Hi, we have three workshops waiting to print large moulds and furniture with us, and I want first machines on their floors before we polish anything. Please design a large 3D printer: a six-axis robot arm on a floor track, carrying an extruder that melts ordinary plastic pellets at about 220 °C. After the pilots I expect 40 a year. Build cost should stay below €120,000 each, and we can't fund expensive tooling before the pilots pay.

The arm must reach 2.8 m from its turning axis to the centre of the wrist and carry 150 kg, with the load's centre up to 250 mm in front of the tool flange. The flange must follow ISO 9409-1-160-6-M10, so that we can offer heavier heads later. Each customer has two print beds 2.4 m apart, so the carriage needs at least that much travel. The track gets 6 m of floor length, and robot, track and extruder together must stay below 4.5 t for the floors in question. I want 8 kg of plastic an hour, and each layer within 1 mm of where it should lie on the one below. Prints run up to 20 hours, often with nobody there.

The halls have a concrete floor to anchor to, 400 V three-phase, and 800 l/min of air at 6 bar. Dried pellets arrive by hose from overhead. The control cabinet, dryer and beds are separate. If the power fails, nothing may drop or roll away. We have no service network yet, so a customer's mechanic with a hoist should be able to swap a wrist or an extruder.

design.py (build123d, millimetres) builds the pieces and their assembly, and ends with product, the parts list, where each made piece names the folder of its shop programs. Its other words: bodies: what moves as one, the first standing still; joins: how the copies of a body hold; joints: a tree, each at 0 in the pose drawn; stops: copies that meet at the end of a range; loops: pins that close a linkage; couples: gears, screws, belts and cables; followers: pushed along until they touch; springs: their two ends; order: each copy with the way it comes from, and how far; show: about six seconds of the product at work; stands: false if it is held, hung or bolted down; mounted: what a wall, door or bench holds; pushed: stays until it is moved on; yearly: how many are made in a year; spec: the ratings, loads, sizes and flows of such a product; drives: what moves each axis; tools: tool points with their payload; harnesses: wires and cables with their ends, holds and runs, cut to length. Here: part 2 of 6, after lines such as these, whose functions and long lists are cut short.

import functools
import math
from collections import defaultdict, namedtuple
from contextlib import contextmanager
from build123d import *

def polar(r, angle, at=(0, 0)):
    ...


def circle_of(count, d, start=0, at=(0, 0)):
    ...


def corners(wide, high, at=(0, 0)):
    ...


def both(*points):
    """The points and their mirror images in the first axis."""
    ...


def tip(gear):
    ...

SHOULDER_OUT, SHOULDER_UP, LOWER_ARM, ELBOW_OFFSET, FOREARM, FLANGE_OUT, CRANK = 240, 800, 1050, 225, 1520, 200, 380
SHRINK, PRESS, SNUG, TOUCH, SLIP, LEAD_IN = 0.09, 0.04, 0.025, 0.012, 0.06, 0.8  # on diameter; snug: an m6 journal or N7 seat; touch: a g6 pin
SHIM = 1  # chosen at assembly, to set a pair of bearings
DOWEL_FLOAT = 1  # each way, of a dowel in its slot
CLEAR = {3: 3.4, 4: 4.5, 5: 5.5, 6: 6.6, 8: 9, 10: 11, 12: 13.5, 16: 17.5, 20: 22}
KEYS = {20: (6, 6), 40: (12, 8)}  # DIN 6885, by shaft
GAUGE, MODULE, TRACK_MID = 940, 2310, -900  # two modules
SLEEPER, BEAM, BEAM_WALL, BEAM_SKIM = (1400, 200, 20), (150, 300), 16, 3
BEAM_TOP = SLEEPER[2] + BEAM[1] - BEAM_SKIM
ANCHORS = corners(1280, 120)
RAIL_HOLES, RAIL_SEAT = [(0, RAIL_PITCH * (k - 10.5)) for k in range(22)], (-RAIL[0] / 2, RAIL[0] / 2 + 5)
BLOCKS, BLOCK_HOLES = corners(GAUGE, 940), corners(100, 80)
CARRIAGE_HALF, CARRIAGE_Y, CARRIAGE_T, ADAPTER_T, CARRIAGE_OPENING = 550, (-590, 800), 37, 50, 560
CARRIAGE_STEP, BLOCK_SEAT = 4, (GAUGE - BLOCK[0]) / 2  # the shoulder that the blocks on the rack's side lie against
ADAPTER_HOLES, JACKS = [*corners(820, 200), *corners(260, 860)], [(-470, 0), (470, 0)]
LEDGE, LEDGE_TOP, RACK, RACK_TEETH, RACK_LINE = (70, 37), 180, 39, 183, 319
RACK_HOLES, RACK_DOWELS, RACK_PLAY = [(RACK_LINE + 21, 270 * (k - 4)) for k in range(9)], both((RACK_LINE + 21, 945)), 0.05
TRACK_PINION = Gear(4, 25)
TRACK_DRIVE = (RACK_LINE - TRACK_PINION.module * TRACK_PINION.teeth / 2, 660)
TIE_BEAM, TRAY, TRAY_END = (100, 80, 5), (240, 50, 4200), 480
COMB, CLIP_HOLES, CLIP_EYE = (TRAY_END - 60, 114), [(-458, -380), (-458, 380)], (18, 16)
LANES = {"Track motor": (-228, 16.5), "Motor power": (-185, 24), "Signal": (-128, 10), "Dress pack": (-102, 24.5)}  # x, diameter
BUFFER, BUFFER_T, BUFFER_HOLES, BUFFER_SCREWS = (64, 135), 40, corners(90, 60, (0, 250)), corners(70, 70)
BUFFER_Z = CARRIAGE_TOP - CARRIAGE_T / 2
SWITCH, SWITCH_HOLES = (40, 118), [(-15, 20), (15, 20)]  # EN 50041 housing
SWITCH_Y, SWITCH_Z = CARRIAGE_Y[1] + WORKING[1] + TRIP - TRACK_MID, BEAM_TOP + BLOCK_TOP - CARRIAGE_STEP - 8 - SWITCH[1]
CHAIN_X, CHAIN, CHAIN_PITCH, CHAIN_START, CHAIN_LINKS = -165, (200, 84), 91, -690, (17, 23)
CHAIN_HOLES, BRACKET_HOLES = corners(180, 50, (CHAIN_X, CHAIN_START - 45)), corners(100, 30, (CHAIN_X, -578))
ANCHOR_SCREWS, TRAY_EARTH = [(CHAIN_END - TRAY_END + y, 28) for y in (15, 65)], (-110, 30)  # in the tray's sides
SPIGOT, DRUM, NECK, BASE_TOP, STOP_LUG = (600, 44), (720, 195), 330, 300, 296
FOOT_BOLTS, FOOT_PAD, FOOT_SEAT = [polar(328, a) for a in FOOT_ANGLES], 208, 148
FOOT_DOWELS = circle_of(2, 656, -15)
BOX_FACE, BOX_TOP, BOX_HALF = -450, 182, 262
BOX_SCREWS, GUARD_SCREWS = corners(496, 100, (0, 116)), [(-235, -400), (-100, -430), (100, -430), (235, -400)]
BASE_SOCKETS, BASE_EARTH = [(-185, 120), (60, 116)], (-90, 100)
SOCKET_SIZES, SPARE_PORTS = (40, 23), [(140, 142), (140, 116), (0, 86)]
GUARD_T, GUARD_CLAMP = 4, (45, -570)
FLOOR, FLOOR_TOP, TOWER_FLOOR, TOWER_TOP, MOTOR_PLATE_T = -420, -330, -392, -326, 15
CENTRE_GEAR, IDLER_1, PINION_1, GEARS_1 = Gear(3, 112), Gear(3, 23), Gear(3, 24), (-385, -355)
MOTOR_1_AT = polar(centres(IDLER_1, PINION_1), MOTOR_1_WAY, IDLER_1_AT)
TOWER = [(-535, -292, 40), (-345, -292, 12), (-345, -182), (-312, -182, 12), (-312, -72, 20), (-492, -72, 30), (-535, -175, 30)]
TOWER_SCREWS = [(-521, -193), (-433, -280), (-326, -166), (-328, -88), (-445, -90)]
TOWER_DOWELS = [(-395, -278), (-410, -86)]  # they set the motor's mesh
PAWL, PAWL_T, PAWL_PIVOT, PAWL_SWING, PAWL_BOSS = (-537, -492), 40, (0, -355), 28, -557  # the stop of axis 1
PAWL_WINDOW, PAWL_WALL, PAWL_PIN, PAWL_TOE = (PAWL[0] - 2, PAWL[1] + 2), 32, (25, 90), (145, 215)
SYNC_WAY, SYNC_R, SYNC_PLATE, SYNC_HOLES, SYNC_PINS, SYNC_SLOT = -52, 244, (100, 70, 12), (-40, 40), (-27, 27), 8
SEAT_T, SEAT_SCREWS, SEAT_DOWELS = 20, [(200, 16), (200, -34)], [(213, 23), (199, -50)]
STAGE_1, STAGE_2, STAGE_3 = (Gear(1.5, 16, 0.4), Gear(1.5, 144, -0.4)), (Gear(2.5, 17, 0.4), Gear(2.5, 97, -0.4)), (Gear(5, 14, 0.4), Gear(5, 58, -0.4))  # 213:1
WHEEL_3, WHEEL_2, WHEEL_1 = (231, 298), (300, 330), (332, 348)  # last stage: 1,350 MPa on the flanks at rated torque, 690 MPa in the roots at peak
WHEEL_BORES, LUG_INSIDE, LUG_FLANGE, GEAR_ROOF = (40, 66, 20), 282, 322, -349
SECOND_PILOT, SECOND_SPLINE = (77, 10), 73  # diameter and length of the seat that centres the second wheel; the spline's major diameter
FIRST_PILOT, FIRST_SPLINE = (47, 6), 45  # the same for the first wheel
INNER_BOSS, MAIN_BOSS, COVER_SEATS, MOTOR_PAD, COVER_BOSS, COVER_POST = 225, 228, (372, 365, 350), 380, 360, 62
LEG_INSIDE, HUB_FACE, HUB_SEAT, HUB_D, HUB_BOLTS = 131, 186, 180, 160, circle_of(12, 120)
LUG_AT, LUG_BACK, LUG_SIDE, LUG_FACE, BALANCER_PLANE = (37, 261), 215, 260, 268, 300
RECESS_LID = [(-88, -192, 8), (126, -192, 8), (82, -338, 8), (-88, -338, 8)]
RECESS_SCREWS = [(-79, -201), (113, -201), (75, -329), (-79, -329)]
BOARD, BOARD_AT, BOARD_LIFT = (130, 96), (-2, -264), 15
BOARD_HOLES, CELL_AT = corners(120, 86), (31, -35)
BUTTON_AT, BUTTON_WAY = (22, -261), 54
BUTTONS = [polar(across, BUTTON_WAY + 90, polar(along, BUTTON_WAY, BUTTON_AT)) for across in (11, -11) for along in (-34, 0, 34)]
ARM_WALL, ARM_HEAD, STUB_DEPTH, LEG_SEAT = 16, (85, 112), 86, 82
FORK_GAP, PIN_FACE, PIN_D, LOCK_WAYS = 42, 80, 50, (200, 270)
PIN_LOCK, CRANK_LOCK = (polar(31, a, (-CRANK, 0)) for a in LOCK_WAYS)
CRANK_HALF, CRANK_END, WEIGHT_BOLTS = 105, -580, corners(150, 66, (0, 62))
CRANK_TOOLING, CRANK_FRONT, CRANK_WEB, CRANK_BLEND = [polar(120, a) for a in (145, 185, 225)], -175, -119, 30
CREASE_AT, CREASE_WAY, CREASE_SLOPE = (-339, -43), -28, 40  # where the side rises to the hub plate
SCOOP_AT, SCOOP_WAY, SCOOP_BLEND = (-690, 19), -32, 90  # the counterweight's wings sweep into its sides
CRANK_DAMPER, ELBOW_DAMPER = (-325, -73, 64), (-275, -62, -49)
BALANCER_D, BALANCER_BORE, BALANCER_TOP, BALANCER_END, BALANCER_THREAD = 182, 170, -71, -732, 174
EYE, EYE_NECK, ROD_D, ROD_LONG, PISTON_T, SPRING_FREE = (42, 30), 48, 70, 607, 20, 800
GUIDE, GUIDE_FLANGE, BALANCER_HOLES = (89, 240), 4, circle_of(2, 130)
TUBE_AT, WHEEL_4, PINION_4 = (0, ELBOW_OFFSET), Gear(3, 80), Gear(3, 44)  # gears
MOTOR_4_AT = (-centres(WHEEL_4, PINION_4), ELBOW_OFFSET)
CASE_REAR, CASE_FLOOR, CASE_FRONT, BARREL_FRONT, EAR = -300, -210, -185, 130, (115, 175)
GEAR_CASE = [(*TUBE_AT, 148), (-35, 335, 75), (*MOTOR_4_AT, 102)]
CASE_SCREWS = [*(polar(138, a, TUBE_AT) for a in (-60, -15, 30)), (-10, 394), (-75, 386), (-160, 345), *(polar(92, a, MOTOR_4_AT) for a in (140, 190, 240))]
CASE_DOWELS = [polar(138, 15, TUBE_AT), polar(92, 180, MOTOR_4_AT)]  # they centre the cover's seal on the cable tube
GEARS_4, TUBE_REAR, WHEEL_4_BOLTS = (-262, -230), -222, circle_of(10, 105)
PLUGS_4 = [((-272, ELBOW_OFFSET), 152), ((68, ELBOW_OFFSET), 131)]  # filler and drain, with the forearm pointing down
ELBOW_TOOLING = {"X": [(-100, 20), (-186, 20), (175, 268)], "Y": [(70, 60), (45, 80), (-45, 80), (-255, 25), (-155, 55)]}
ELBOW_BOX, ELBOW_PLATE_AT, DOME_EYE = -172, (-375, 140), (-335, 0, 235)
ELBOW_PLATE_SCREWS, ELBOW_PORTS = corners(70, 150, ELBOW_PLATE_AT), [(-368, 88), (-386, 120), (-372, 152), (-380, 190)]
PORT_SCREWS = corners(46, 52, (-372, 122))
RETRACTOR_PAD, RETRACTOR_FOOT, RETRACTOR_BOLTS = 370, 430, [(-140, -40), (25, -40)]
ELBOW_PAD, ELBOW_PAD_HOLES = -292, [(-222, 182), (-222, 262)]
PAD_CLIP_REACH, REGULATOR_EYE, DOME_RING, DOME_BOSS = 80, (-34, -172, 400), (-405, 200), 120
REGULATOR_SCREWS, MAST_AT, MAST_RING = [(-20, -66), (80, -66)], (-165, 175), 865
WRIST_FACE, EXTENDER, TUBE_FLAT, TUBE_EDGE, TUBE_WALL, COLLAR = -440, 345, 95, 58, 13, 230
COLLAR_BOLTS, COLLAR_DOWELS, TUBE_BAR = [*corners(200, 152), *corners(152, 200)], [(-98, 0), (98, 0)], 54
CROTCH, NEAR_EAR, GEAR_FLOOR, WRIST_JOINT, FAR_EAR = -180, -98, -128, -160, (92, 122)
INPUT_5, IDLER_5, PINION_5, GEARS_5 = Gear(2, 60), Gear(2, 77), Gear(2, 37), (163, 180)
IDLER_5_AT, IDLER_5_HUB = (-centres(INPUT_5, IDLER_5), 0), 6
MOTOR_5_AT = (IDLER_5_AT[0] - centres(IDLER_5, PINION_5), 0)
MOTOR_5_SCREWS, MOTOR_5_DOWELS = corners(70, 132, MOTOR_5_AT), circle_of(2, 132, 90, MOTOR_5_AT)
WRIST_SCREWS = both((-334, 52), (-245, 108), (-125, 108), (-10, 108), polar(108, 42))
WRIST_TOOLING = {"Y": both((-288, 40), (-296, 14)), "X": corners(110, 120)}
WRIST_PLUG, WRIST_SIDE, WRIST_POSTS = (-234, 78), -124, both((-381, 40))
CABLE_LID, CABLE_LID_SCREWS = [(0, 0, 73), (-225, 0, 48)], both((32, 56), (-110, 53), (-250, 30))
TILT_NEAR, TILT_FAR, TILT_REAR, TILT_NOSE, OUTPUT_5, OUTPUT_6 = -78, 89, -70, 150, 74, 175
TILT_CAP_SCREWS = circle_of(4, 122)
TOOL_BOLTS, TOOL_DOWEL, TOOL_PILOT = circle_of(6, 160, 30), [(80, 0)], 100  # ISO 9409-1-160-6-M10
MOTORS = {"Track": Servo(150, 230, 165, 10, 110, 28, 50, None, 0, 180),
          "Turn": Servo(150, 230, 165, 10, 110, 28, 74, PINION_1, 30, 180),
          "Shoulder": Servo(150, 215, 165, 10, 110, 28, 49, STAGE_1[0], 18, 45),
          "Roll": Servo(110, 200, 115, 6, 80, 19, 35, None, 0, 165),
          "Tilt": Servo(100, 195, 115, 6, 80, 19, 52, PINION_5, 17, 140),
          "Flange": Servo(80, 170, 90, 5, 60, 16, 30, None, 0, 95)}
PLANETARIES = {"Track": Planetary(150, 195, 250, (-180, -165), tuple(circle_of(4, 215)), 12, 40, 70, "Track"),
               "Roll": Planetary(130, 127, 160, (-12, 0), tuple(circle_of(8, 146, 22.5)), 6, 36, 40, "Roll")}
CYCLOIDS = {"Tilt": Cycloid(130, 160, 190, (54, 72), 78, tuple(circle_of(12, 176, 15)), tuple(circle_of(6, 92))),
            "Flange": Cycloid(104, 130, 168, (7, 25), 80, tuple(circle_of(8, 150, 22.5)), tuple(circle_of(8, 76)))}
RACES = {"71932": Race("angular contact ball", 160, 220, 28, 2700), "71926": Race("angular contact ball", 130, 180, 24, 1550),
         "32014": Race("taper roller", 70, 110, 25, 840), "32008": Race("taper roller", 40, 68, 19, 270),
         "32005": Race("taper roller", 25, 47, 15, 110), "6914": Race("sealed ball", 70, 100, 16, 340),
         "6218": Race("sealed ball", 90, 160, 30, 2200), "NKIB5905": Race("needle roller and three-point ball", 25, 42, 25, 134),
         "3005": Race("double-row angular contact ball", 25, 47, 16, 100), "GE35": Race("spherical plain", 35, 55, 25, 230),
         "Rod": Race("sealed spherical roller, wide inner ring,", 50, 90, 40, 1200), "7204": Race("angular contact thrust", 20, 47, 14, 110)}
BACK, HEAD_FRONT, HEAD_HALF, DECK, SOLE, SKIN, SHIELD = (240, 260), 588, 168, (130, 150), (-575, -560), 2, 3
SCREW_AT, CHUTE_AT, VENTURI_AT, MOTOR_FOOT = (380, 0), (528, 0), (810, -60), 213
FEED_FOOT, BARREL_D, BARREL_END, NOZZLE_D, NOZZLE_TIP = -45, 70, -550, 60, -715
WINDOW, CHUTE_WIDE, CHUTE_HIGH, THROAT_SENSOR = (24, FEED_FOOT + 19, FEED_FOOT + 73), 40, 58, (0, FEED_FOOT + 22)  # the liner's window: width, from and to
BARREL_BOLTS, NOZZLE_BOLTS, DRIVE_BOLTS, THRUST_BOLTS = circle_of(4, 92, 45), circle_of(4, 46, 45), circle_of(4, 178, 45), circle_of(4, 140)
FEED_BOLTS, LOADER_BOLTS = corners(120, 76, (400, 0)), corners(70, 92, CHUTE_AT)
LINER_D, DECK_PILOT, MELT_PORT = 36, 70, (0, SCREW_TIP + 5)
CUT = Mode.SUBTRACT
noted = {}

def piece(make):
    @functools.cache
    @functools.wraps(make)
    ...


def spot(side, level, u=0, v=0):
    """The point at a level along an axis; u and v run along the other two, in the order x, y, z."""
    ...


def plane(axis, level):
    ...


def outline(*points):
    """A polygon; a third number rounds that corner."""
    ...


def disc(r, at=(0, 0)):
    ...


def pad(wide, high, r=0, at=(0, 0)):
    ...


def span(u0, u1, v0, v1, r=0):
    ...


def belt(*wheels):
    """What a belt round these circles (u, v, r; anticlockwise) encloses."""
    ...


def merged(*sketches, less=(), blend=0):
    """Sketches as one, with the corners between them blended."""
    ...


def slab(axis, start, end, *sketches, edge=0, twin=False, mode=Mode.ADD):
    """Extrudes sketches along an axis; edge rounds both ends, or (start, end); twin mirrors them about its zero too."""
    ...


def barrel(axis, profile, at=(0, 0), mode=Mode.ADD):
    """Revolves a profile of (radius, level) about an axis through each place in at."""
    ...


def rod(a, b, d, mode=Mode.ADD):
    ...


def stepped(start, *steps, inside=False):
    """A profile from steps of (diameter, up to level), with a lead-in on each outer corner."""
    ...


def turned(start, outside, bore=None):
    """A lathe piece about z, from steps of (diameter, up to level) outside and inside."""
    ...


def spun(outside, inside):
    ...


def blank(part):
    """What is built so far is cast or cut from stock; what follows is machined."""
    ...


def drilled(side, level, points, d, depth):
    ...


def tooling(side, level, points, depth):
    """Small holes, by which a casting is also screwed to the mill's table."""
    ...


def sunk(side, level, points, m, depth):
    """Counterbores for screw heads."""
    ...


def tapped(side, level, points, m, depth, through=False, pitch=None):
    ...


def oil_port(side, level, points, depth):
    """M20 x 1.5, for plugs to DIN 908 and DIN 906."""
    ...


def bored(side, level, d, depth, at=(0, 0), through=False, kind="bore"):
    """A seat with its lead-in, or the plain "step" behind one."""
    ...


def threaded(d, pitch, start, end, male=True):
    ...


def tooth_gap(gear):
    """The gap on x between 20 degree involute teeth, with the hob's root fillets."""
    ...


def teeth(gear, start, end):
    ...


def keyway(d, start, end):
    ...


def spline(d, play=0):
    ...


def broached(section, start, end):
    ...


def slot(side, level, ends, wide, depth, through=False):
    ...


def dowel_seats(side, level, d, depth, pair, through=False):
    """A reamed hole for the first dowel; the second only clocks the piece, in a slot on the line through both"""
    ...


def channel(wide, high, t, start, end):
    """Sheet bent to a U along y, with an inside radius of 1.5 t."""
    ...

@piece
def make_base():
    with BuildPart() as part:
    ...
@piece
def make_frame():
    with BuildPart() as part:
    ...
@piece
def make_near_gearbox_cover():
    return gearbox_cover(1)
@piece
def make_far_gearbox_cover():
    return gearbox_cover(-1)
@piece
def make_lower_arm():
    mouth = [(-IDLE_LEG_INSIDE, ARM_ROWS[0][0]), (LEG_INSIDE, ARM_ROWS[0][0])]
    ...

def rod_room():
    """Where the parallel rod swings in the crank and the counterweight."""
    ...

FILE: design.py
@piece
def make_crank():
    """A solid haunch of 29,000 mm2 joins the body to the hub plate. At the fold's end its blends see 130 MPa at rated torque, and 185 at peak."""
    back, keel = [(-312, 55, 60), (CRANK_END, 150)], [(-425, -100, 60), (-365, -135, 60)]
    with BuildPart(mode=Mode.PRIVATE) as haunch:
        slab("Y", 2 - HUB_FACE, -80, merged(belt((0, 0, 125), (-215, -45, 90)), outline((CRANK_FRONT, 28), *back, (-560, 5), *keel, (-215, -135)), blend=20), edge=(10, 0))
        slab("Z", -140, 140, outline((130, CRANK_WEB), (130, 0), (CRANK_FRONT, 0), (CRANK_FRONT, CRANK_WEB, CRANK_BLEND)), mode=CUT)
        slab("Y", CRANK_WEB, 0, outline((-100, -10), (-100, 130), (-290, 130), (-312, 55), (-202.4, 33.4, 40)), edge=(20, 0), mode=CUT)  # clears the lower arm at the fold's end
        rise = polar(math.sin(math.radians(CREASE_SLOPE)), CREASE_WAY)
        split(bisect_by=Plane(spot("Y", -CRANK_HALF - 2, *CREASE_AT), z_dir=spot("Y", math.cos(math.radians(CREASE_SLOPE)), *rise)))
    with BuildPart() as part:
        slab("Y", -CRANK_HALF, CRANK_HALF, outline((CRANK_FRONT, 28, 10), *back, (CRANK_END, 0), (-420, -95, 60), (CRANK_FRONT, -75, 20)), edge=10)
        slab("Y", -CRANK_HALF - 2, -62, outline((-180, 0), (-560, 5, 5), *keel, (-280, -135, 60), (-180, -110, 20)), edge=8)
        slab("Y", -CRANK_HALF - 6, -CRANK_HALF + 5, outline((-569, 16, 4), (-471, -21, 4), (-382, 66, 4), (-569, 133, 4)), edge=(2, 0))  # raised panel
        slab("Y", -CRANK_HALF - 2, -90, Pos(-498, -43) * Rot(0, 0, -38) * pad(38, 26, 3), mode=CUT)  # notch in the rib
        add(haunch.part)
        slab("Y", -150, -117, disc(58))
        slab("Y", -HUB_FACE, -150, disc(105))
        slab("Z", 30, CRANK_DAMPER[2], disc(22, CRANK_DAMPER[:2]))
        slab("Z", CRANK_DAMPER[2], 120, disc(24, CRANK_DAMPER[:2]), mode=CUT)
        slab("Y", -FORK_GAP, FORK_GAP, rod_room(), mode=CUT)
        slab("Y", -52, 52, merged(rod_room(), disc(45, (-460, -10)), less=[disc(50, (-CRANK, 0)), disc(30, (CRANK_DAMPER[0], 55))]), mode=CUT)
        slab("Y", -80, CRANK_HALF, belt((-240, -34, 30), (-280, -45, 24)), edge=(16, 0), mode=CUT)  # cored from both sides, to a 60 mm web
        slab("Y", -140, -HUB_FACE, belt((-208, -12, 20), (-215, -80, 28)), edge=(16, 0), mode=CUT)
        slab("Y", -100, -55, outline((-325, -150), (-325, -98, 20), (-215, -90, 20), (-215, -150)), edge=(12, 0), mode=CUT)
        blank(part)
        tooling("-Y", 2 - HUB_FACE, CRANK_TOOLING, HUB_FACE - 2 + CRANK_WEB)
        bored("-Y", -HUB_FACE, HUB_D, HUB_FACE - HUB_SEAT)
        tapped("-Y", -HUB_SEAT, HUB_BOLTS, 16, 36)
        bored("-Y", -HUB_SEAT, 90, 63, through=True)
        bored("-Y", -CRANK_HALF - 2, 82, CRANK_HALF + 2 - PIN_FACE, (-CRANK, 0))
        bored("-Y", -PIN_FACE, PIN_D, PIN_FACE + CRANK_HALF, (-CRANK, 0), through=True)
        sunk("-Y", -CRANK_HALF - 2, [polar(40, LOCK_WAYS[1], (-CRANK, 0))], 16, CRANK_HALF + 2 - PIN_FACE)  # room to lever the pin out
        tapped("-Y", -PIN_FACE, [CRANK_LOCK], 6, 12)
        tapped("-X", CRANK_END, WEIGHT_BOLTS, 20, 44)
        tapped("+Z", CRANK_DAMPER[2], [CRANK_DAMPER[:2]], 8, 16)
    return part.part


@piece
def make_counterweight():
    with BuildPart() as part:
        slab("Y", -130, 130, outline((CRANK_END, 150), (-858, 243, 20), (-872, 60, 400), (-836, -140, 40), (-775, -160, 20), (-715, -142, 20), (-672, -118, 20), (CRANK_END, 15)), edge=14)
        with BuildPart() as wings:
            slab("Y", -320, 320, outline((-586, 105, 10), (-586, 135, 10), (-846, 222, 25), (-862, 40, 400), (-835, -135, 40), (-792, -186, 20)))
            slab("Z", -200, 250, outline(*both((CRANK_END, 320), (-830, 320, 80), (-875, 150))), mode=Mode.INTERSECT)  # the corners pass the chain clamp at the foot
            across = Plane(spot("Y", 0, *SCOOP_AT), x_dir=spot("Y", 0, *polar(1, SCOOP_WAY + 90)), z_dir=spot("Y", 0, *polar(1, SCOOP_WAY)))
            extrude(across * outline(*both((-300, 320), (5, 320, 20), (50, 146, SCOOP_BLEND), (200, 128))), 400, both=True, mode=Mode.INTERSECT)
        slab("Y", -FORK_GAP, FORK_GAP, rod_room(), mode=CUT)
        slab("X", -900, CRANK_END - 82, *[disc(23, p) for p in WEIGHT_BOLTS], mode=CUT)
        slab("Y", -96, 96, outline((CRANK_END, -56), (-660, -14, 10), (-732, -150), (CRANK_END, -150)), mode=CUT)  # clears the stop pawl's boss and pin with the forearm raised
        slab("Z", -95, 250, disc(22, (-765, 0)), edge=(10, 0), mode=CUT)  # cored
        blank(part)
        drilled("+X", CRANK_END, WEIGHT_BOLTS, CLEAR[20], 82)
    return part.part


@piece
def make_parallel_rod():
    race = RACES["Rod"]
    with BuildPart() as part:
        slab("Y", -28, 28, outline((-44, 20), (44, 20), (30, 130, 200), (30, LOWER_ARM - 130, 200), (44, LOWER_ARM - 20), (-44, LOWER_ARM - 20), (-30, LOWER_ARM - 130, 200), (-30, 130, 200)), edge=5)
        slab("Y", -35, 35, disc(60), disc(60, (0, LOWER_ARM)), edge=4)
        slab("Y", 5, 30, pad(122, 36), pad(122, 36, 0, (0, LOWER_ARM)))  # flats for the vise
        for s in (-1, 1):
            slab("Y", s * 10, s * 30, belt((0, 110, 16), (0, LOWER_ARM - 110, 16)), edge=(8, 0), mode=CUT)
        blank(part)
        bored("-Y", -35, race.outer - PRESS, 35 + race.wide / 2, [(0, 0), (0, LOWER_ARM)])
        bored("-Y", race.wide / 2, race.outer - 10, 35 - race.wide / 2, [(0, 0), (0, LOWER_ARM)], through=True, kind="step")
    return part.part


@piece
def make_elbow_housing():
    with BuildPart() as part:
        slab("X", CASE_REAR, CASE_FRONT, belt(*GEAR_CASE), edge=(0, 16))
        barrel("X", [(0, -200), (124, -200), (113, -150, 30), (113, 50, 20), (127, 75, 10), (127, BARREL_FRONT, 4), (0, BARREL_FRONT)], TUBE_AT)
        slab("Y", 5 - EAR[1], EAR[1] - 5, span(-100, 108, 92, 152, 14), edge=8)
        slab("Y", EAR[0], EAR[1] - 3, belt((0, 0, 92), (80, 122, 32), (-72, 122, 32)), edge=8, twin=True)
        slab("Y", 150, EAR[1], disc(72), twin=True)
        slab("Y", 3 - PIN_FACE, PIN_FACE - 3, outline((-CRANK, 48), (-CRANK - 20, -45), (-322, -72, 15), (-205, -8, 60), (-100, 45, 20), (-70, 135), (-292, 135), (-296, 58, 15)), edge=8)  # the rod's bracket
        slab("Y", -PIN_FACE, PIN_FACE, disc(55, (-CRANK, 0)), edge=5)
        slab("Z", ELBOW_DAMPER[2], -10, disc(19, ELBOW_DAMPER[:2]))
        slab("Z", ELBOW_DAMPER[2], -80, disc(24, ELBOW_DAMPER[:2]), mode=CUT)  # the damper's seat
        slab("Z", 300, RETRACTOR_PAD, *[disc(28, p) for p in RETRACTOR_BOLTS])
        slab("Z", 250, RETRACTOR_PAD, disc(24, MAST_AT), edge=(8, 0))
        slab("Z", 255, 285, belt((*MAST_AT, 20), (MAST_AT[0] - 20, 90, 40)), edge=6)
        slab("Y", 165, MAST_AT[1] + 26, disc(16, (80, 122)), disc(16, (-72, 122)), pad(16, 100, 4, (MAST_AT[0], 310)))  # feet for the mill's table
        slab("Y", ELBOW_PAD, -270, span(-238, -206, 150, 295, 6))  # pad for extra equipment
        for at, top in PLUGS_4:
            slab("Y", top - 28, top, disc(18, at))
        slab("Y", -FORK_GAP, FORK_GAP, merged(disc(68, (-CRANK, 0)), outline((-CRANK, 42), (-460, 20), (-460, -120), (-190, -120), (-190, -30))), mode=CUT)
        slab("Y", -FORK_GAP, FORK_GAP, outline((-285, -40), (-285, 62, 12), (-190, 72, 12), (-165, 98, 12), (-125, 98, 12), (-125, -40)), mode=CUT)
        slab("Y", 84, 150, span(-78, 86, 78, 126, 12), twin=True, mode=CUT)  # cored
        slab("X", CASE_REAR, CASE_FLOOR, belt(*[(y, z, r - 20) for y, z, r in GEAR_CASE]), mode=CUT)
        barrel("X", [(0, CASE_FLOOR), (84, CASE_FLOOR), (84, -165), (97, -145), (97, BARREL_FRONT), (0, BARREL_FRONT)], TUBE_AT, CUT)
        slab("Y", -198, -70, pad(14, 22, 5, (-215, 20)))  # tie bar and its finger
        rod((-214.5, -140, 24.5), (-188.5, -140, -1.5), 12)
        blank(part)
        tooling("-X", -222, ELBOW_TOOLING["X"][:2], 14)
        tooling("+X", MAST_AT[0] + 24, ELBOW_TOOLING["X"][2:], 52)
        for s, side in ((-1, "-Y"), (1, "+Y")):
            tooling(side, s * (EAR[1] - 3), ELBOW_TOOLING["Y"][:3], EAR[1] - 3 - EAR[0])
            tooling(side, s * (PIN_FACE - 3), ELBOW_TOOLING["Y"][3:], PIN_FACE - 3 - FORK_GAP)
        bored("-X", CASE_FLOOR, 180 - PRESS, 30, TUBE_AT)
        bored("-X", CASE_FLOOR, PLANETARIES["Roll"].d, CASE_FRONT - CASE_FLOOR, MOTOR_4_AT, through=True)
        tapped("-X", CASE_FLOOR, [(y + MOTOR_4_AT[0], z + MOTOR_4_AT[1]) for y, z in PLANETARIES["Roll"].holes], 6, 15)
        tapped("-X", CASE_REAR, CASE_SCREWS, 8, 19)
        bored("-X", CASE_REAR, 6, 16, CASE_DOWELS)
        bored("+X", BARREL_FRONT, 220 - PRESS, 42, TUBE_AT)
        for s, side in ((-1, "-Y"), (1, "+Y")):
            bored(side, s * EAR[1], 110 - SNUG, 30)
            bored(side, s * (EAR[1] - 30), 100, 30, through=True, kind="step")
        bored("-Y", -PIN_FACE, PIN_D, 2 * PIN_FACE, (-CRANK, 0), through=True)
        tapped("-Y", -PIN_FACE, [PIN_LOCK], 6, 12)
        tapped("-Y", ELBOW_PAD, ELBOW_PAD_HOLES, 10, 12)
        for at, top in PLUGS_4:
            oil_port("+Y", top, [at], 36)
        tapped("+Z", RETRACTOR_PAD, RETRACTOR_BOLTS, 12, 26)
        tapped("+Z", RETRACTOR_PAD, [MAST_AT], 20, 30)
        tapped("-Z", ELBOW_DAMPER[2], [ELBOW_DAMPER[:2]], 8, 16)
    return part.part


def dome_sections(wall):
    rows = [(CASE_REAR - 6, 240, 122, 142), (-350, 232, 120, 134), (-410, 202, 112, 108), (-465, 162, 92, 68), (-492, 136, 56, 34)]  # x, middle, half width, half height
    sections = []
    for x, z, wide, high in rows:
        with BuildSketch(plane("X", max(x, rows[-1][0] + wall)), mode=Mode.PRIVATE) as sketch:
            with Locations((-6, z)):
                Ellipse(wide - wall, high - wall)
        sections.append(sketch.sketch)
    return sections


@piece
def make_elbow_cover():
    with BuildPart() as part:
        slab("X", CASE_REAR, CASE_REAR - 15, belt(*GEAR_CASE), edge=(0, 2))
        slab("X", CASE_REAR - 10, CASE_REAR - 24, merged(belt(*[(y, z, r - 4) for y, z, r in GEAR_CASE]), less=[belt(*[(y, z, r - 16) for y, z, r in GEAR_CASE])]), edge=(0, 4))  # a rib round the rim
        slab("X", CASE_REAR - 15, CASE_REAR - 24, *[disc(14, p) for p in CASE_SCREWS], mode=CUT)
        loft(dome_sections(0))
        slab("Y", ELBOW_BOX, -60, span(-424, CASE_REAR - 8, 52, 228, 8))  # connection box
        loft(dome_sections(9), mode=CUT)
        slab("X", CASE_REAR, CASE_REAR - 13, disc(58, TUBE_AT))  # the wall between oil and cables carries a seal
        slab("Y", ELBOW_BOX + 14, -70, outline((-416, 110), (-416, 220, 6), (-318, 220, 6), (-318, 110)), mode=CUT)
        slab("Y", ELBOW_BOX + 14, -96, span(-416, -318, 60, 130, 6), mode=CUT)
        slab("Y", -88, -40, span(-430, -300, 40, 72), mode=CUT)
        slab("X", CASE_REAR, -330, disc(22, (-132, 84)), mode=CUT)
        slab("X", DOME_EYE[0] - 6, DOME_EYE[0] + 6, merged(span(-120, 108, 248, 260), disc(21, DOME_EYE[1:]), less=[disc(11, DOME_EYE[1:])]))  # holds the harness
        slab("Y", DOME_BOSS - 30, DOME_BOSS, disc(20, DOME_RING))
        slab("X", CASE_REAR - 14, CASE_REAR - 30, *[disc(7.5, p) for p in CASE_SCREWS], mode=CUT)
        blank(part)
        bored("+X", CASE_REAR, 100, 10, TUBE_AT)
        bored("+X", CASE_REAR - 10, 90, 3, TUBE_AT, through=True, kind="step")
        drilled("+X", CASE_REAR, CASE_SCREWS, CLEAR[8], 14)
        bored("+X", CASE_REAR, 6, 11, CASE_DOWELS[0])
        slot("+X", CASE_REAR, [polar(DOWEL_FLOAT, a, CASE_DOWELS[1]) for a in (0, 180)], 6, 11)  # the second dowel only clocks the cover
        tapped("-Y", ELBOW_BOX, ELBOW_PLATE_SCREWS, 5, 14, through=True)
        tapped("-Y", ELBOW_BOX, PORT_SCREWS, 4, 14, through=True)
        drilled("-Y", ELBOW_BOX, ELBOW_PORTS, 22, 14)
        tapped("+Y", DOME_BOSS, [DOME_RING], 20, 30, through=True)
    return part.part


def octagon(wall=0):
    flat, edge = TUBE_FLAT - wall, TUBE_EDGE - 0.4 * wall
    return outline(*both((flat, edge, 14), (edge, flat, 14), (-edge, flat, 14), (-flat, edge, 14)))


@piece
def make_forearm_tube():
    """Along z, from axis 3."""
    end = FOREARM + WRIST_FACE - EXTENDER
    journals = stepped(TUBE_REAR, (130, -176), (140, 88), (160 + PRESS, 116), (180, 131))  # the rear bearing stands 4 off its step, so that the shim sets it
    noted["outside"] = journals
    with BuildPart() as part:
        barrel("Z", [(0, TUBE_REAR), *journals[:-2], (90, 131), (93, 131), (93, 134), (112, 134), (112, 150, 6), (92, 205), (0, 205)])
        slab("Z", 140, end - 10, octagon())
        slab("Z", end - 24, end, pad(COLLAR, COLLAR, 35), edge=(4, 0))
        slab("Z", 190, end - 35, octagon(TUBE_WALL), edge=10, mode=CUT)
        barrel("Z", [(0, TUBE_REAR), (40, TUBE_REAR), (40, -170), (54, -150), (54, 300), (70, 300), (70, end), (0, end)], mode=CUT)
        rod((40, -88, end - TUBE_BAR), (40, 88, end - TUBE_BAR), 14)  # tie bar and its finger
        rod((40, 0, end - TUBE_BAR), (40, 0, end - 4), 12)
        blank(part)
        tapped("-Z", TUBE_REAR, WHEEL_4_BOLTS, 10, 23)
        tapped("-X", -TUBE_FLAT, [(-27, 296)], 8, 7)  # for extra equipment
        drilled("+Z", end, COLLAR_BOLTS, CLEAR[12], 24)
        bored("+Z", end, 10, 11, COLLAR_DOWELS)
    return part.part


@piece
def make_extender():
    with BuildPart() as part:
        slab("Z", 10, EXTENDER - 10, octagon())
        slab("Z", 0, 68, pad(COLLAR, COLLAR, 35), edge=(0, 8))
        slab("Z", EXTENDER - 24, EXTENDER, pad(COLLAR, COLLAR, 35), edge=(4, 0))
        slab("Z", 0, EXTENDER, octagon(TUBE_WALL), mode=CUT)
        blank(part)
        tapped("-Z", 0, COLLAR_BOLTS, 12, 24)
        drilled("+Z", EXTENDER, COLLAR_BOLTS, CLEAR[12], 24)
        bored("-Z", 0, 10, 14, COLLAR_DOWELS)
        bored("+Z", EXTENDER, 10, 11, COLLAR_DOWELS)
    return part.part


def wrist_outline(inset=0):
    r = 118 - inset
    return merged(disc(r), outline(*both((0, r), (-275 + inset / 3, r, 60 - inset), (-345 + inset, 68 - inset / 2, 32 - inset))))


@piece
def make_wrist_housing():
    with BuildPart() as part:
        slab("X", WRIST_FACE, WRIST_FACE + 36, pad(COLLAR, COLLAR, 35), edge=(0, 6))
        slab("X", WRIST_FACE + 10, CROTCH, span(WRIST_SIDE, 110, -104, 104, 38), edge=(0, 12))
        slab("Y", NEAR_EAR, WRIST_JOINT, wrist_outline(), edge=(10, 0))
        slab("Y", FAR_EAR[0], FAR_EAR[1] - 4, belt((0, 0, 74), (-230, 0, 84)), edge=(8, 0))
        slab("Y", 100, FAR_EAR[1], belt(*CABLE_LID))
        slab("Y", -132, -110, *[disc(14, p) for p in WRIST_POSTS])  # posts for extra equipment
        slab("Y", -55, 5, outline((CROTCH - 34, -105), (CROTCH + 1, -105), (CROTCH + 1, -92)), mode=CUT)  # relief in the fork
        slab("X", WRIST_FACE, -390, octagon(TUBE_WALL), mode=CUT)
        slab("X", -400, CROTCH - 14, span(-106, 96, -90, 90, 26), edge=8, mode=CUT)
        slab("Y", GEAR_FLOOR, WRIST_JOINT, wrist_outline(19), mode=CUT)
        slab("Y", GEAR_FLOOR, -90, pad(106, 106, 8, MOTOR_5_AT), mode=CUT)
        slab("Y", 80, FAR_EAR[1], belt((-215, 0, 23), (-228, 0, 23)), mode=CUT)
        blank(part)
        tooling("+X", CROTCH, WRIST_TOOLING["X"], 14)
        tooling("+Y", FAR_EAR[1] - 4, WRIST_TOOLING["Y"], 22)
        tapped("-X", WRIST_FACE, COLLAR_BOLTS, 12, 24)
        dowel_seats("-X", WRIST_FACE, 10, 14, COLLAR_DOWELS)
        tapped("-Y", WRIST_JOINT, WRIST_SCREWS, 6, 15)
        bored("-Y", GEAR_FLOOR, CYCLOIDS["Tilt"].case, NEAR_EAR - GEAR_FLOOR, through=True)
        tapped("-Y", GEAR_FLOOR, CYCLOIDS["Tilt"].case_holes, 8, 19)
        bored("-Y", GEAR_FLOOR, 25, 20, IDLER_5_AT)
        tapped("-Y", GEAR_FLOOR, MOTOR_5_SCREWS, 6, 12)
        bored("-Y", GEAR_FLOOR, 6, 14, MOTOR_5_DOWELS)
        tapped("-Y", -132, WRIST_POSTS, 10, 14)
        tapped("-Y", WRIST_SIDE, [(WRIST_POSTS[0][0], 0)], 12, 10)
        bored("+Y", FAR_EAR[1], 100 - SNUG, 16)
        bored("+Y", FAR_EAR[1] - 16, 92, 14, through=True, kind="step")
        tapped("+Y", FAR_EAR[1], CABLE_LID_SCREWS, 5, 12)
    return part.part

@piece
def make_wrist_cover():
    slope = lambda top: slab("Y", -130, 130, outline((-265, top), (-350, top), (-350, top - 10)), mode=CUT)
    with BuildPart(mode=Mode.PRIVATE) as room:
        slab("Z", 0, 26, wrist_outline(23), edge=(0, 5))
        slope(26)
    with BuildPart() as part:
        slab("Z", 0, 12, wrist_outline())
        slab("Z", 10, 34, wrist_outline(4), edge=(0, 14))
        barrel("Z", [(0, 30), (84, 30), (82, 36, 1.5), (0, 36)])
        slope(34)
        add(room.part, mode=CUT)
        slab("Z", 12, 34, *[belt((x, z, 7), (x + 0.2 * (x - min(max(x, -280), 0)), 1.2 * z, 9)) for x, z in WRIST_SCREWS], mode=CUT)
        blank(part)
        sunk("+Z", 12, WRIST_SCREWS, 6, 1)
        drilled("-Z", 0, WRIST_SCREWS, CLEAR[6], 11)
        oil_port("+Z", 34, [WRIST_PLUG], 8)
    return part.part


@piece
def make_cable_lid():
    """On the wrist's far side"""
    with BuildPart() as part:
        slab("Z", 0, 7, belt(*CABLE_LID), edge=(0, 1))
        slab("Z", 5, 46, belt(*[(x, z, r - 16) for x, z, r in CABLE_LID]), edge=(0, 16))
        slab("Z", 0, 41, belt(*[(x, z, r - 21) for x, z, r in CABLE_LID]), edge=(0, 11), mode=CUT)
        blank(part)
        sunk("+Z", 7, CABLE_LID_SCREWS, 5, 1)
        drilled("-Z", 0, CABLE_LID_SCREWS, CLEAR[5], 6)
    return part.part


@piece
def make_tilt_housing():
    with BuildPart() as part:
        barrel("X", [(0, TILT_REAR), (70, TILT_REAR), (72, 86, 6), (87, 104, 6), (87, TILT_NOSE), (0, TILT_NOSE)])
        slab("Y", TILT_NEAR, -20, disc(69))
        slab("Y", 20, TILT_FAR, disc(52))
        slab("X", TILT_REAR, TILT_NOSE, pad(88, 88, 8), mode=CUT)
        slab("Y", 30, TILT_FAR, disc(29), mode=CUT)
        blank(part)
        bored("+X", TILT_NOSE, CYCLOIDS["Flange"].case, 57)
        tapped("+X", TILT_NOSE, CYCLOIDS["Flange"].case_holes, 8, 19)
        tapped("-X", TILT_REAR, TILT_CAP_SCREWS, 5, 12)
        bored("-Y", TILT_NEAR, CYCLOIDS["Tilt"].carrier, -TILT_NEAR - OUTPUT_5)
        tapped("-Y", -OUTPUT_5, CYCLOIDS["Tilt"].carrier_holes, 12, 19)
        bored("+Y", TILT_FAR, 70 - PRESS, 24)
    return part.part


@piece
def make_feed_housing():
    """Leads the pellets down a 45 degree chute to the screw. Its fins stand in the top fan's air, and keep it near 40 C with the 80 W that pass the barrel's neck"""
    sill, mouth = (SCREW_AT[0] + 8, WINDOW[1] - 10), CHUTE_AT[0] + 20
    floor = lambda x: sill[1] + x - sill[0]
    with BuildPart(mode=Mode.PRIVATE) as chute:
        slab("Y", -CHUTE_WIDE, CHUTE_WIDE, outline(sill, (mouth, floor(mouth)), (mouth, floor(mouth) + CHUTE_HIGH), (sill[0], sill[1] + CHUTE_HIGH)))
        slab("Z", FEED_FOOT, DECK[0], outline(*both((SCREW_AT[0], WINDOW[0] / 2), (400, WINDOW[0] / 2), (450, CHUTE_WIDE / 2), (mouth + 5, CHUTE_WIDE / 2))), mode=Mode.INTERSECT)
    with BuildPart() as part:
        slab("Y", -50, 50, outline((325, DECK[0]), (325, FEED_FOOT), (435, FEED_FOOT), (565, 95, 20), (565, DECK[0])))
        slab("Y", -48, 48, *[span(x, x + 7, floor(x) - 78, floor(x) - 30, 3) for x in range(460, 546, 17)])
        add(chute.part, mode=CUT)
        for s in (-1, 1):  # cooling ribs
            slab("Y", s * 26, s * 50, *[span(x, x + 18, 0, 100, 6) for x in (340, 368, 396, 424)], mode=CUT)
        blank(part)
        tapped("+Z", DECK[0], FEED_BOLTS, 8, 17)
        bored("-Z", FEED_FOOT, LINER_D, 90, SCREW_AT, through=True)  # one seat for liner and barrel
        bored("+Z", DECK[0], LINER_D + 1, DECK[0] - FEED_FOOT - 90, SCREW_AT)
        tapped("-X", 325, [THROAT_SENSOR], 8, 27)
        tapped("-Z", FEED_FOOT, [(x + SCREW_AT[0], y) for x, y in BARREL_BOLTS], 8, 22)
    return part.part


# ======== The track

@piece
def make_sleeper():
    with BuildPart() as part:
        slab("Z", 0, SLEEPER[2], merged(pad(*SLEEPER[:2], 10), less=[disc(11, p) for p in ANCHORS]))
    return part.part


@piece
def make_beam():
    top = BEAM[1] / 2 - BEAM_SKIM
    with BuildPart() as part:
        slab("Y", -MODULE / 2, MODULE / 2, merged(pad(*BEAM, 2 * BEAM_WALL), less=[pad(BEAM[0] - 2 * BEAM_WALL, BEAM[1] - 2 * BEAM_WALL, BEAM_WALL)]))
        blank(part)
        slab("Y", -MODULE / 2, MODULE / 2, span(*RAIL_SEAT, top, top + 5), mode=CUT)  # the rail's seat, with its datum shoulder
        tapped("+Z", top, RAIL_HOLES, 12, BEAM_WALL - BEAM_SKIM, through=True)
        tapped("+X", BEAM[0] / 2, [p for s in (-1, 1) for p in moved(SWITCH_HOLES, (s * (SWITCH_Y - MODULE / 2), SWITCH_Z - BEAM_TOP + top))], 5, BEAM_WALL, through=True)
    return part.part


@piece
def make_tie_beam():
    wide, high, wall = TIE_BEAM
    with BuildPart() as part:
        slab("X", (BEAM[0] - GAUGE) / 2, (GAUGE - BEAM[0]) / 2, merged(pad(wide, high, 2 * wall), less=[pad(wide - 2 * wall, high - 2 * wall, wall)]))
    return part.part


@piece
def make_rack_ledge():
    inner = (GAUGE - BEAM[0]) / 2
    with BuildPart() as part:
        slab("Y", -MODULE / 2, MODULE / 2, span(inner - LEDGE[0], inner, LEDGE_TOP - LEDGE[1], LEDGE_TOP))
        blank(part)
        tapped("+Z", LEDGE_TOP, RACK_HOLES, 10, 24)
        bored("+Z", LEDGE_TOP, 10, 24, RACK_DOWELS)
    return part.part


@piece
def make_end_plate():
    with BuildPart() as part:
        slab("Z", 0, 20, span(-85, 85, 10, BEAM_TOP - 5, 8))
        blank(part)
        tapped("+Z", 20, BUFFER_HOLES, 16, 20, through=True)
    return part.part


@piece
def make_buffer_plate():
    with BuildPart() as part:
        slab("Z", 0, BUFFER_T, merged(outline((-75, 150, 8), (75, 150, 8), (75, 320), (58, 455, 20), (-58, 455, 20), (-75, 320)), less=[disc(BUFFER[0] / 2 + 2, (0, BUFFER_Z))]))
        blank(part)
        drilled("+Z", BUFFER_T, BUFFER_HOLES, CLEAR[16], BUFFER_T)
        drilled("+Z", BUFFER_T, moved(BUFFER_SCREWS, (0, BUFFER_Z)), CLEAR[10], BUFFER_T)
    return part.part


@piece
def make_chain_tray():
    with BuildPart() as part:
        channel(TRAY[0], TRAY[1], 3, -TRAY[2] / 2, 0)
        slab("X", -TRAY[0], TRAY[0], *holes([*ANCHOR_SCREWS, TRAY_EARTH], 6), mode=CUT)
    return part.part


@piece
def make_cable_comb():
    with BuildPart() as part:
        slab("Z", 0, 4, merged(pad(TRAY[0] - 6, 25, 0, (CHAIN_X, 25)), *[span(x - 5, x + 5, -14, 20, 3) for x, _ in LANES.values()]))
    return part.part


def moved(points, by):
    return [(u + by[0], v + by[1]) for u, v in points]


BLOCK_BOLTS = [p for block in BLOCKS for p in moved(BLOCK_HOLES, block)]
BLOCK_STRIPS = [(-CARRIAGE_HALF, 2 - BLOCK_SEAT), (BLOCK_SEAT, CARRIAGE_HALF)]


@piece
def make_carriage():
    unit = PLANETARIES["Track"]
    with BuildPart() as part:
        slab("Z", -CARRIAGE_STEP, CARRIAGE_T, merged(span(-CARRIAGE_HALF, CARRIAGE_HALF, *CARRIAGE_Y, 15), less=[disc(CARRIAGE_OPENING / 2)]))  # the opening saves 80 kg
        blank(part)
        slab("Z", -CARRIAGE_STEP, 0, *[span(*strip, *CARRIAGE_Y) for strip in BLOCK_STRIPS], mode=CUT)
        sunk("+Z", CARRIAGE_T, BLOCK_BOLTS, 12, 13)
        drilled("+Z", CARRIAGE_T - 13, BLOCK_BOLTS, CLEAR[12], CARRIAGE_T - 13)
        tapped("+Z", CARRIAGE_T, ADAPTER_HOLES, 20, CARRIAGE_T + CARRIAGE_STEP, through=True)
        tapped("+Z", CARRIAGE_T, CLIP_HOLES, 6, 14)
        bored("+Z", CARRIAGE_T, unit.d, CARRIAGE_T + CARRIAGE_STEP, TRACK_DRIVE, through=True)
        tapped("+Z", CARRIAGE_T, moved(unit.holes, TRACK_DRIVE), 12, CARRIAGE_T + CARRIAGE_STEP, through=True)
    return part.part


@piece
def make_adapter():
    with BuildPart() as part:
        slab("Z", 0, ADAPTER_T, merged(outline(*both((535, 50, 15), (190, 485, 120), (-190, 485, 120), (-535, 50, 15))), less=[disc(SPIGOT[0] / 2 + 3)]))
        blank(part)
        sunk("+Z", ADAPTER_T, ADAPTER_HOLES, 20, 21)
        drilled("+Z", ADAPTER_T - 21, ADAPTER_HOLES, CLEAR[20], ADAPTER_T - 21)
        tapped("+Z", ADAPTER_T, FOOT_BOLTS + JACKS, 20, ADAPTER_T, through=True)
        bored("+Z", ADAPTER_T, 16, 31, FOOT_DOWELS)
    return part.part


# ======== Plates and guards of the arm

def holes(points, m):
    return [disc(CLEAR[m] / 2, p) for p in points]


@piece
def make_connector_plate():
    with BuildPart() as part:
        slab("Z", 0, 3, merged(pad(516, 122, 4, (0, 116)), less=[*holes([*BOX_SCREWS, BASE_EARTH], 6), *(disc(d / 2, p) for d, p in zip(SOCKET_SIZES, BASE_SOCKETS)), *(disc(8, p) for p in SPARE_PORTS),
                                                                 *(disc(2, p) for p in circle_of(4, 62, 0, BASE_SOCKETS[1]))]))
    return part.part


@piece
def make_connector_guard():
    """Lies on its top."""
    under = lambda points: [(-x, y) for x, y in points]
    with BuildPart() as part:
        channel(2 * BOX_HALF + 26, 150, GUARD_T, -610, -368)
        slab("X", -300, 300, outline((-368, 100), (-368, 151), (-570, 151), (-570, 150)), mode=CUT)
        slab("Z", 0, GUARD_T, *[belt((x - 35, -510, 32), (x + 35, -510, 32)) for x in (-175, 45)], *holes(under(GUARD_SCREWS + BRACKET_HOLES), 8), *holes(under([GUARD_CLAMP]), 16), mode=CUT)
    return part.part


@piece
def make_chain_bracket():
    with BuildPart() as part:
        slab("Z", 0, 8, merged(span(CHAIN_X - 104, CHAIN_X + 104, CHAIN_START - 85, -550, 6), less=holes(CHAIN_HOLES, 6) + holes(BRACKET_HOLES, 8)))
    return part.part


@piece
def make_turn_motor_plate():
    motor = MOTORS["Turn"]
    with BuildPart() as part:
        slab("Z", 0, MOTOR_PLATE_T, outline(*TOWER))
        blank(part)
        drilled("+Z", MOTOR_PLATE_T, TOWER_SCREWS, CLEAR[8], MOTOR_PLATE_T)
        dowel_seats("+Z", MOTOR_PLATE_T, 8, MOTOR_PLATE_T, TOWER_DOWELS, through=True)
        bored("+Z", MOTOR_PLATE_T, motor.spigot, MOTOR_PLATE_T, MOTOR_1_AT, through=True)
        tapped("+Z", MOTOR_PLATE_T, circle_of(4, motor.circle, 45, MOTOR_1_AT), motor.screw, MOTOR_PLATE_T, through=True)
    return part.part


@piece
def make_tilt_motor_plate():
    motor = MOTORS["Tilt"]
    with BuildPart() as part:
        slab("Z", 0, 12, pad(116, 150, 22, MOTOR_5_AT))
        blank(part)
        drilled("+Z", 12, MOTOR_5_SCREWS, CLEAR[6], 12)
        dowel_seats("+Z", 12, 6, 12, MOTOR_5_DOWELS, through=True)
        bored("+Z", 12, motor.spigot, 12, MOTOR_5_AT, through=True)
        tapped("+Z", 12, circle_of(4, motor.circle, 45, MOTOR_5_AT), motor.screw, 12, through=True)
    return part.part


BUTTON_SCREWS = [polar(r, BUTTON_WAY, BUTTON_AT) for r in (-52, 52)]


def recess_lid(buttons):
    with BuildPart() as part:
        slab("Z", 0, 3, merged(outline(*RECESS_LID), less=[*holes(RECESS_SCREWS, 6), *(disc(2.1, p) for p in moved(BOARD_HOLES, BOARD_AT)), *(disc(4.2, p) for p in buttons)]))
        blank(part)
        if buttons:
            tapped("+Z", 3, BUTTON_SCREWS, 3, 3, through=True)
    return part.part


@piece
def make_brake_lid():
    return recess_lid(BUTTONS)


@piece
def make_board_lid():
    return recess_lid([])


@piece
def make_button_guard():
    with BuildPart() as part:
        slab("Z", 0, 5, merged(belt(*[(*polar(r, BUTTON_WAY, BUTTON_AT), 25) for r in (-42, 42)]), less=[*(disc(4.2, p) for p in BUTTONS), *(disc(1.8, p) for p in BUTTON_SCREWS)]))
    return part.part


@piece
def make_port_plate():
    with BuildPart() as part:
        slab("Z", 0, 3, merged(pad(86, 166, 4, ELBOW_PLATE_AT), less=[*holes(ELBOW_PLATE_SCREWS, 5), *holes(PORT_SCREWS, 4), *(disc(8, p) for p in ELBOW_PORTS)]))
    return part.part


# ======== Gears, shafts and pins

@piece
def make_sync_plate():
    """Axis 1 is mastered where a ground gauge slides through this slot and that in the base's lug."""
    wide, high, thick = SYNC_PLATE
    with BuildPart() as part:
        slab("Z", -thick / 2, thick / 2, merged(outline((-wide / 2, -high, 3), (wide / 2, -high, 3), (wide / 2, 0), (-wide / 2, 0)), less=[belt((-26, -36, 4.5), (-18, -36, 4.5))]))
        blank(part)
        slot("-Y", -high, both((0, thick / 2 + 2)), SYNC_SLOT, SYNC_SLOT)
        dowel_seats("+Y", 0, 5, 10, [(u, 0) for u in SYNC_PINS])
        drilled("-Y", -high, [(u, 0) for u in SYNC_HOLES], CLEAR[5], high)
        drilled("+Z", thick / 2, [(u, -16) for u in (-32, -22, 22, 32)], 4, thick)  # for the calibration tool
    return part.part


@piece
def make_level_seat():
    """Axes 2 to 6 are mastered with a pair of levels, one of which stands on its milled top."""
    with BuildPart() as part:
        slab("Z", 0, SEAT_T, outline((190, 30), (190, -62, 3), (230, -62, 3), (230, -24, 5), (248, -24, 3), (248, 30)))
        blank(part)
        drilled("+Z", SEAT_T, SEAT_SCREWS, CLEAR[8], SEAT_T)
        dowel_seats("+Z", SEAT_T, 6, 13, SEAT_DOWELS)
    return part.part


@piece
def make_stop_pawl():
    """The base's lug tips it against one end of its window, 3 degrees past either end of axis 1. It bears the drive's peak.
    It is tempered tough: in a crash it bends at the window's edge, stops the arm at full reach, load and speed, and is replaced."""
    (back, front), z = PAWL, PAWL_PIVOT[1]
    heel, sole = (z - down for down in PAWL_TOE)
    with BuildPart() as part:
        slab("Y", -PAWL_T / 2, PAWL_T / 2, outline((back, z + 22, 4), (back, sole, 40), (front + 47, sole, 4), (front + 47, heel, 4), (front, heel, 12), (front, z + 22, 4)))
        blank(part)
        drilled("-X", back, [PAWL_PIVOT], PAWL_PIN[0] + 0.5, front - back)
    return part.part


@piece
def make_cable_tube():
    """Takes the harness through the oil of axis 4."""
    with BuildPart() as part:
        turned(CASE_REAR - 16, [(80, GEARS_4[0] - 4), (86, GEARS_4[0]), (80 + 2 * PRESS, GEARS_4[0] + 30)], [(68, GEARS_4[0] + 30)])
    return part.part


@piece
def make_cable_sleeve():
    with BuildPart() as part:
        turned(-170, [(100, -16), (108 + 2 * PRESS, 0), (116, 4)], [(92, 4)])
    return part.part


def wheel(gear, face, bore, tight=PRESS):
    """On a bought shaft or ring, the bore takes the interference."""
    with BuildPart() as part:
        turned(0, [(2 * tip(gear), face)], [(bore - tight, face)])
        if bore in KEYS:
            keyway(bore, 0, face)
        else:
            broached(spline(bore, 0.4), 0, face)
        teeth(gear, 0, face)
    return part.part


def splined_wheel(gear, face, bore, pinion, pilot, major):
    """It sits on the topped teeth of a pinion shaft; pilot: the diameter and length of the seat that centres it."""
    gap, deep = tooth_gap(pinion), pilot[1] + 0.5
    with BuildPart() as part:
        turned(0, [(2 * tip(gear), face)], [(pilot[0], deep), (bore, face)])
        broached(merged(disc(major / 2 + 0.3), less=[Rot(0, 0, 360 * k / pinion.teeth) * gap for k in range(pinion.teeth)]), deep, face)
        teeth(gear, 0, face)
    return part.part


def idler_wheel(gear, face, race, hub=0):
    """Its bearing goes in from below, up to a shoulder."""
    with BuildPart() as part:
        turned(-hub, [(race.outer + 14, 0)] * bool(hub) + [(2 * tip(gear), face)], [(race.outer - SNUG, race.wide - hub), (race.outer - 5, face)])
        teeth(gear, 0, face)
    return part.part


@piece
def make_track_pinion():
    return wheel(TRACK_PINION, RACK - 1, PLANETARIES["Track"].shaft)


@piece
def make_turn_idler():
    return idler_wheel(IDLER_1, GEARS_1[1] - GEARS_1[0], RACES["NKIB5905"])


@piece
def make_first_wheel():
    """Splined on the topped teeth of its pinion shaft, and pressed on their ground tips."""
    return splined_wheel(STAGE_1[1], WHEEL_1[1] - WHEEL_1[0], WHEEL_BORES[0], STAGE_2[0], FIRST_PILOT, FIRST_SPLINE)


@piece
def make_second_wheel():
    """Splined on the topped teeth of its pinion shaft, whose flanks take the peak of 2,655 N m at 115 MPa, and pressed on their ground tips."""
    return splined_wheel(STAGE_2[1], WHEEL_2[1] - WHEEL_2[0], WHEEL_BORES[1], STAGE_3[0], SECOND_PILOT, SECOND_SPLINE)


@piece
def make_roll_pinion():
    """Its spline takes the peak of 990 N m at 110 MPa, and is pressed on its minor diameter."""
    return wheel(PINION_4, GEARS_4[1] - GEARS_4[0], PLANETARIES["Roll"].shaft)


@piece
def make_tilt_wheel():
    """A screw in the centre hole of the reducer's input shaft draws it on."""
    return wheel(INPUT_5, GEARS_5[1] - GEARS_5[0], WHEEL_BORES[2], tight=SNUG)


@piece
def make_tilt_idler():
    return idler_wheel(IDLER_5, GEARS_5[1] - GEARS_5[0], RACES["3005"], IDLER_5_HUB)


@piece
def make_first_shaft():
    race = RACES["32005"]
    with BuildPart() as part:
        turned(INNER_BOSS - race.wide, [(race.bore + SNUG, INNER_BOSS), (32, WHEEL_2[0] - 2), (2 * tip(STAGE_2[0]), WHEEL_1[0]),
                                        (FIRST_PILOT[0] + PRESS + SNUG, WHEEL_1[0] + FIRST_PILOT[1]), (FIRST_SPLINE, WHEEL_1[1]), (32, COVER_SEATS[2]), (race.bore + SNUG, COVER_SEATS[2] + race.wide)])
        teeth(STAGE_2[0], WHEEL_2[0] - 2, WHEEL_1[1])
    return part.part


@piece
def make_second_shaft():
    race = RACES["32008"]
    with BuildPart() as part:
        turned(INNER_BOSS - race.wide, [(race.bore + SNUG, INNER_BOSS), (48, WHEEL_3[0] - 2), (2 * tip(STAGE_3[0]), WHEEL_2[0]),
                                        (SECOND_PILOT[0] + 2 * PRESS, WHEEL_2[0] + SECOND_PILOT[1]), (SECOND_SPLINE, WHEEL_2[1]), (48, COVER_SEATS[1]), (race.bore + SNUG, COVER_SEATS[1] + race.wide)])
        teeth(STAGE_3[0], WHEEL_3[0] - 2, WHEEL_2[1])
    return part.part


@piece
def make_output_wheel():
    with BuildPart() as part:
        turned(HUB_SEAT, [(HUB_D - SLIP, MAIN_BOSS - RACES["71932"].wide), (HUB_D + PRESS, MAIN_BOSS), (178, WHEEL_3[0]), (2 * tip(STAGE_3[1]), WHEEL_3[1])], [(70, WHEEL_3[1])])
        sunk("+Z", WHEEL_3[1], HUB_BOLTS, 16, 17)
        drilled("+Z", WHEEL_3[1] - 17, HUB_BOLTS, CLEAR[16], WHEEL_3[1] - 17 - HUB_SEAT)
        teeth(STAGE_3[1], *WHEEL_3)
    return part.part


@piece
def make_output_axle():
    with BuildPart() as part:
        turned(WHEEL_3[1] - 60, [(70 + PRESS, WHEEL_3[1]), (84, COVER_SEATS[0]), (70 + PRESS, COVER_SEATS[0] + RACES["32014"].wide)])
    return part.part


@piece
def make_crank_journal():
    with BuildPart() as part:
        turned(LEG_SEAT, [(90 + SNUG, 112), (102, 117), (90 + 2 * PRESS, 172)], [(50, 172)])
    return part.part


@piece
def make_roll_wheel():
    with BuildPart() as part:
        turned(GEARS_4[0], [(2 * tip(WHEEL_4), GEARS_4[1]), (148, CASE_FLOOR + 6 - SHIM)], [(80, TUBE_REAR), (130 + SLIP, CASE_FLOOR + 6 - SHIM)])
        drilled("-Z", GEARS_4[0], WHEEL_4_BOLTS, CLEAR[10], TUBE_REAR - GEARS_4[0])
        teeth(WHEEL_4, *GEARS_4)
    return part.part


def idler_pin(sunk_in, collar, race):
    top = collar + race.wide - 0.3  # the washer bears on the ring
    with BuildPart() as part:
        turned(-sunk_in, [(25 + PRESS, 0), (31, collar), (race.bore - TOUCH, top)])
        tapped("+Z", top, [(0, 0)], 8, 15)
    return part.part


@piece
def make_turn_idler_pin():
    return idler_pin(17, 7, RACES["NKIB5905"])


@piece
def make_tilt_idler_pin():
    return idler_pin(19, GEARS_5[0] - IDLER_5_HUB + GEAR_FLOOR, RACES["3005"])


EYE_IN, EYE_OUT = BALANCER_PLANE - RACES["GE35"].wide / 2, BALANCER_PLANE + RACES["GE35"].wide / 2
NUT_SEAT, CAP_FLOOR, CAP_LID = EAR[1] - 5, 5, (52, 18, 22)


@piece
def make_elbow_shaft():
    """Shrunk into the lower arm; a tie rod through both stubs holds them on their seats' floors with 40 kN."""
    with BuildPart() as part:
        turned(ARM_HEAD[1] - STUB_DEPTH, [(70 + SHRINK, ARM_HEAD[1]), (70, NUT_SEAT - 6), (65, NUT_SEAT + 18), (60, EYE_IN - 8), (42, EYE_IN), (35, EYE_OUT)], [(CLEAR[12], EYE_OUT)])
        threaded(65, 2, NUT_SEAT + 18, NUT_SEAT - 2)
    return part.part


@piece
def make_balancer_pin():
    with BuildPart() as part:
        turned(LUG_BACK + 2, [(40 + PRESS + SNUG, LUG_FACE), (56, EYE_IN - 8), (42, EYE_IN), (35, EYE_OUT)], [(CLEAR[12], EYE_OUT)])
    return part.part


@piece
def make_pin_washer():
    with BuildPart() as part:
        slab("Z", 0, 6, merged(disc(28), less=holes([(0, 0)], 12)))
    return part.part


@piece
def make_eye_cap():
    with BuildPart() as part:
        turned(0, [(42, 4), (72, CAP_LID[2])], [(CLEAR[12], CAP_FLOOR), (28, CAP_LID[1]), (CAP_LID[0], CAP_LID[2])])
    return part.part


@piece
def make_rod_pin():
    with BuildPart() as part:
        turned(-PIN_FACE, [(PIN_D + SNUG, PIN_FACE), (76, PIN_FACE + 6)], [(20, PIN_FACE + 6)])
        drilled("+Z", PIN_FACE + 6, moved([PIN_LOCK], (CRANK, 0)), CLEAR[6], 6)
    return part.part


@piece
def make_trunnion():
    with BuildPart() as part:
        turned(TILT_FAR - 23, [(70 + SNUG, FAR_EAR[1]), (80, FAR_EAR[1] + 5)], [(56, FAR_EAR[1] + 5)])
    return part.part


@piece
def make_tilt_cap():
    with BuildPart() as part:
        spun([(70, 0), (70, 7), (69, 8), (55, 8), (53, 19), (50, 22)], [(49, 0), (48, 1), (48, 14), (10, 14), (10, 22)])
        drilled("-Z", 0, TILT_CAP_SCREWS, CLEAR[5], 8)
    return part.part


@piece
def make_tool_flange():
    with BuildPart() as part:
        turned(OUTPUT_6 - 4, [(50 - SLIP, OUTPUT_6), (102, OUTPUT_6 + 5), (200, FLANGE_OUT)], [(30, FLANGE_OUT - 7), (TOOL_PILOT, FLANGE_OUT)])
        sunk("+Z", FLANGE_OUT - 7, CYCLOIDS["Flange"].carrier_holes, 8, 8.5)
        drilled("+Z", FLANGE_OUT - 15.5, CYCLOIDS["Flange"].carrier_holes, CLEAR[8], 9.5)
        tapped("+Z", FLANGE_OUT, TOOL_BOLTS, 10, 20, through=True)
        bored("+Z", FLANGE_OUT, 10, 20, TOOL_DOWEL, through=True)
    return part.part


# ======== The balancers

@piece
def make_balancer_tube():
    with BuildPart() as part:
        turned(BALANCER_END + 10, [(BALANCER_D, BALANCER_TOP - 10)], [(BALANCER_THREAD, BALANCER_END + 32), (BALANCER_THREAD - 2.2, BALANCER_END + 40), (BALANCER_BORE, BALANCER_TOP - 10)])
        threaded(BALANCER_THREAD, 2, BALANCER_END + 10, BALANCER_END + 32, male=False)
    return part.part


@piece
def make_balancer_head():
    with BuildPart() as part:
        turned(BALANCER_TOP - 16, [(BALANCER_BORE - 0.4, BALANCER_TOP - 10), (BALANCER_D, BALANCER_TOP), (90, -EYE_NECK)])
        tapped("+Z", BALANCER_TOP, BALANCER_HOLES, 12, 16, through=True)  # jacking screws in these hold the piston, and so take the load off the eyes
    return part.part


@piece
def make_balancer_end():
    with BuildPart() as part:
        turned(BALANCER_END, [(BALANCER_D, BALANCER_END + 10), (BALANCER_THREAD, BALANCER_END + 30)], [(ROD_D + 10, BALANCER_END + 30)])
        noted["relief", BALANCER_THREAD] = (BALANCER_THREAD - 4, BALANCER_END + 10, BALANCER_END + 15, 0)
        barrel("Z", corners(4, 5, (BALANCER_THREAD / 2, BALANCER_END + 12.5)), mode=CUT)
        threaded(BALANCER_THREAD, 2, BALANCER_END + 30, BALANCER_END + 13.5)
        bored("-Z", BALANCER_END, 10, 12, BALANCER_HOLES)  # for a pin spanner
    return part.part


@piece
def make_guide_bush():
    with BuildPart() as part:
        turned(BALANCER_END, [(ROD_D + 10 + 2 * PRESS, BALANCER_END + 30), (GUIDE[0], BALANCER_END + 100)], [(ROD_D + 0.1, BALANCER_END + 100)])
    return part.part
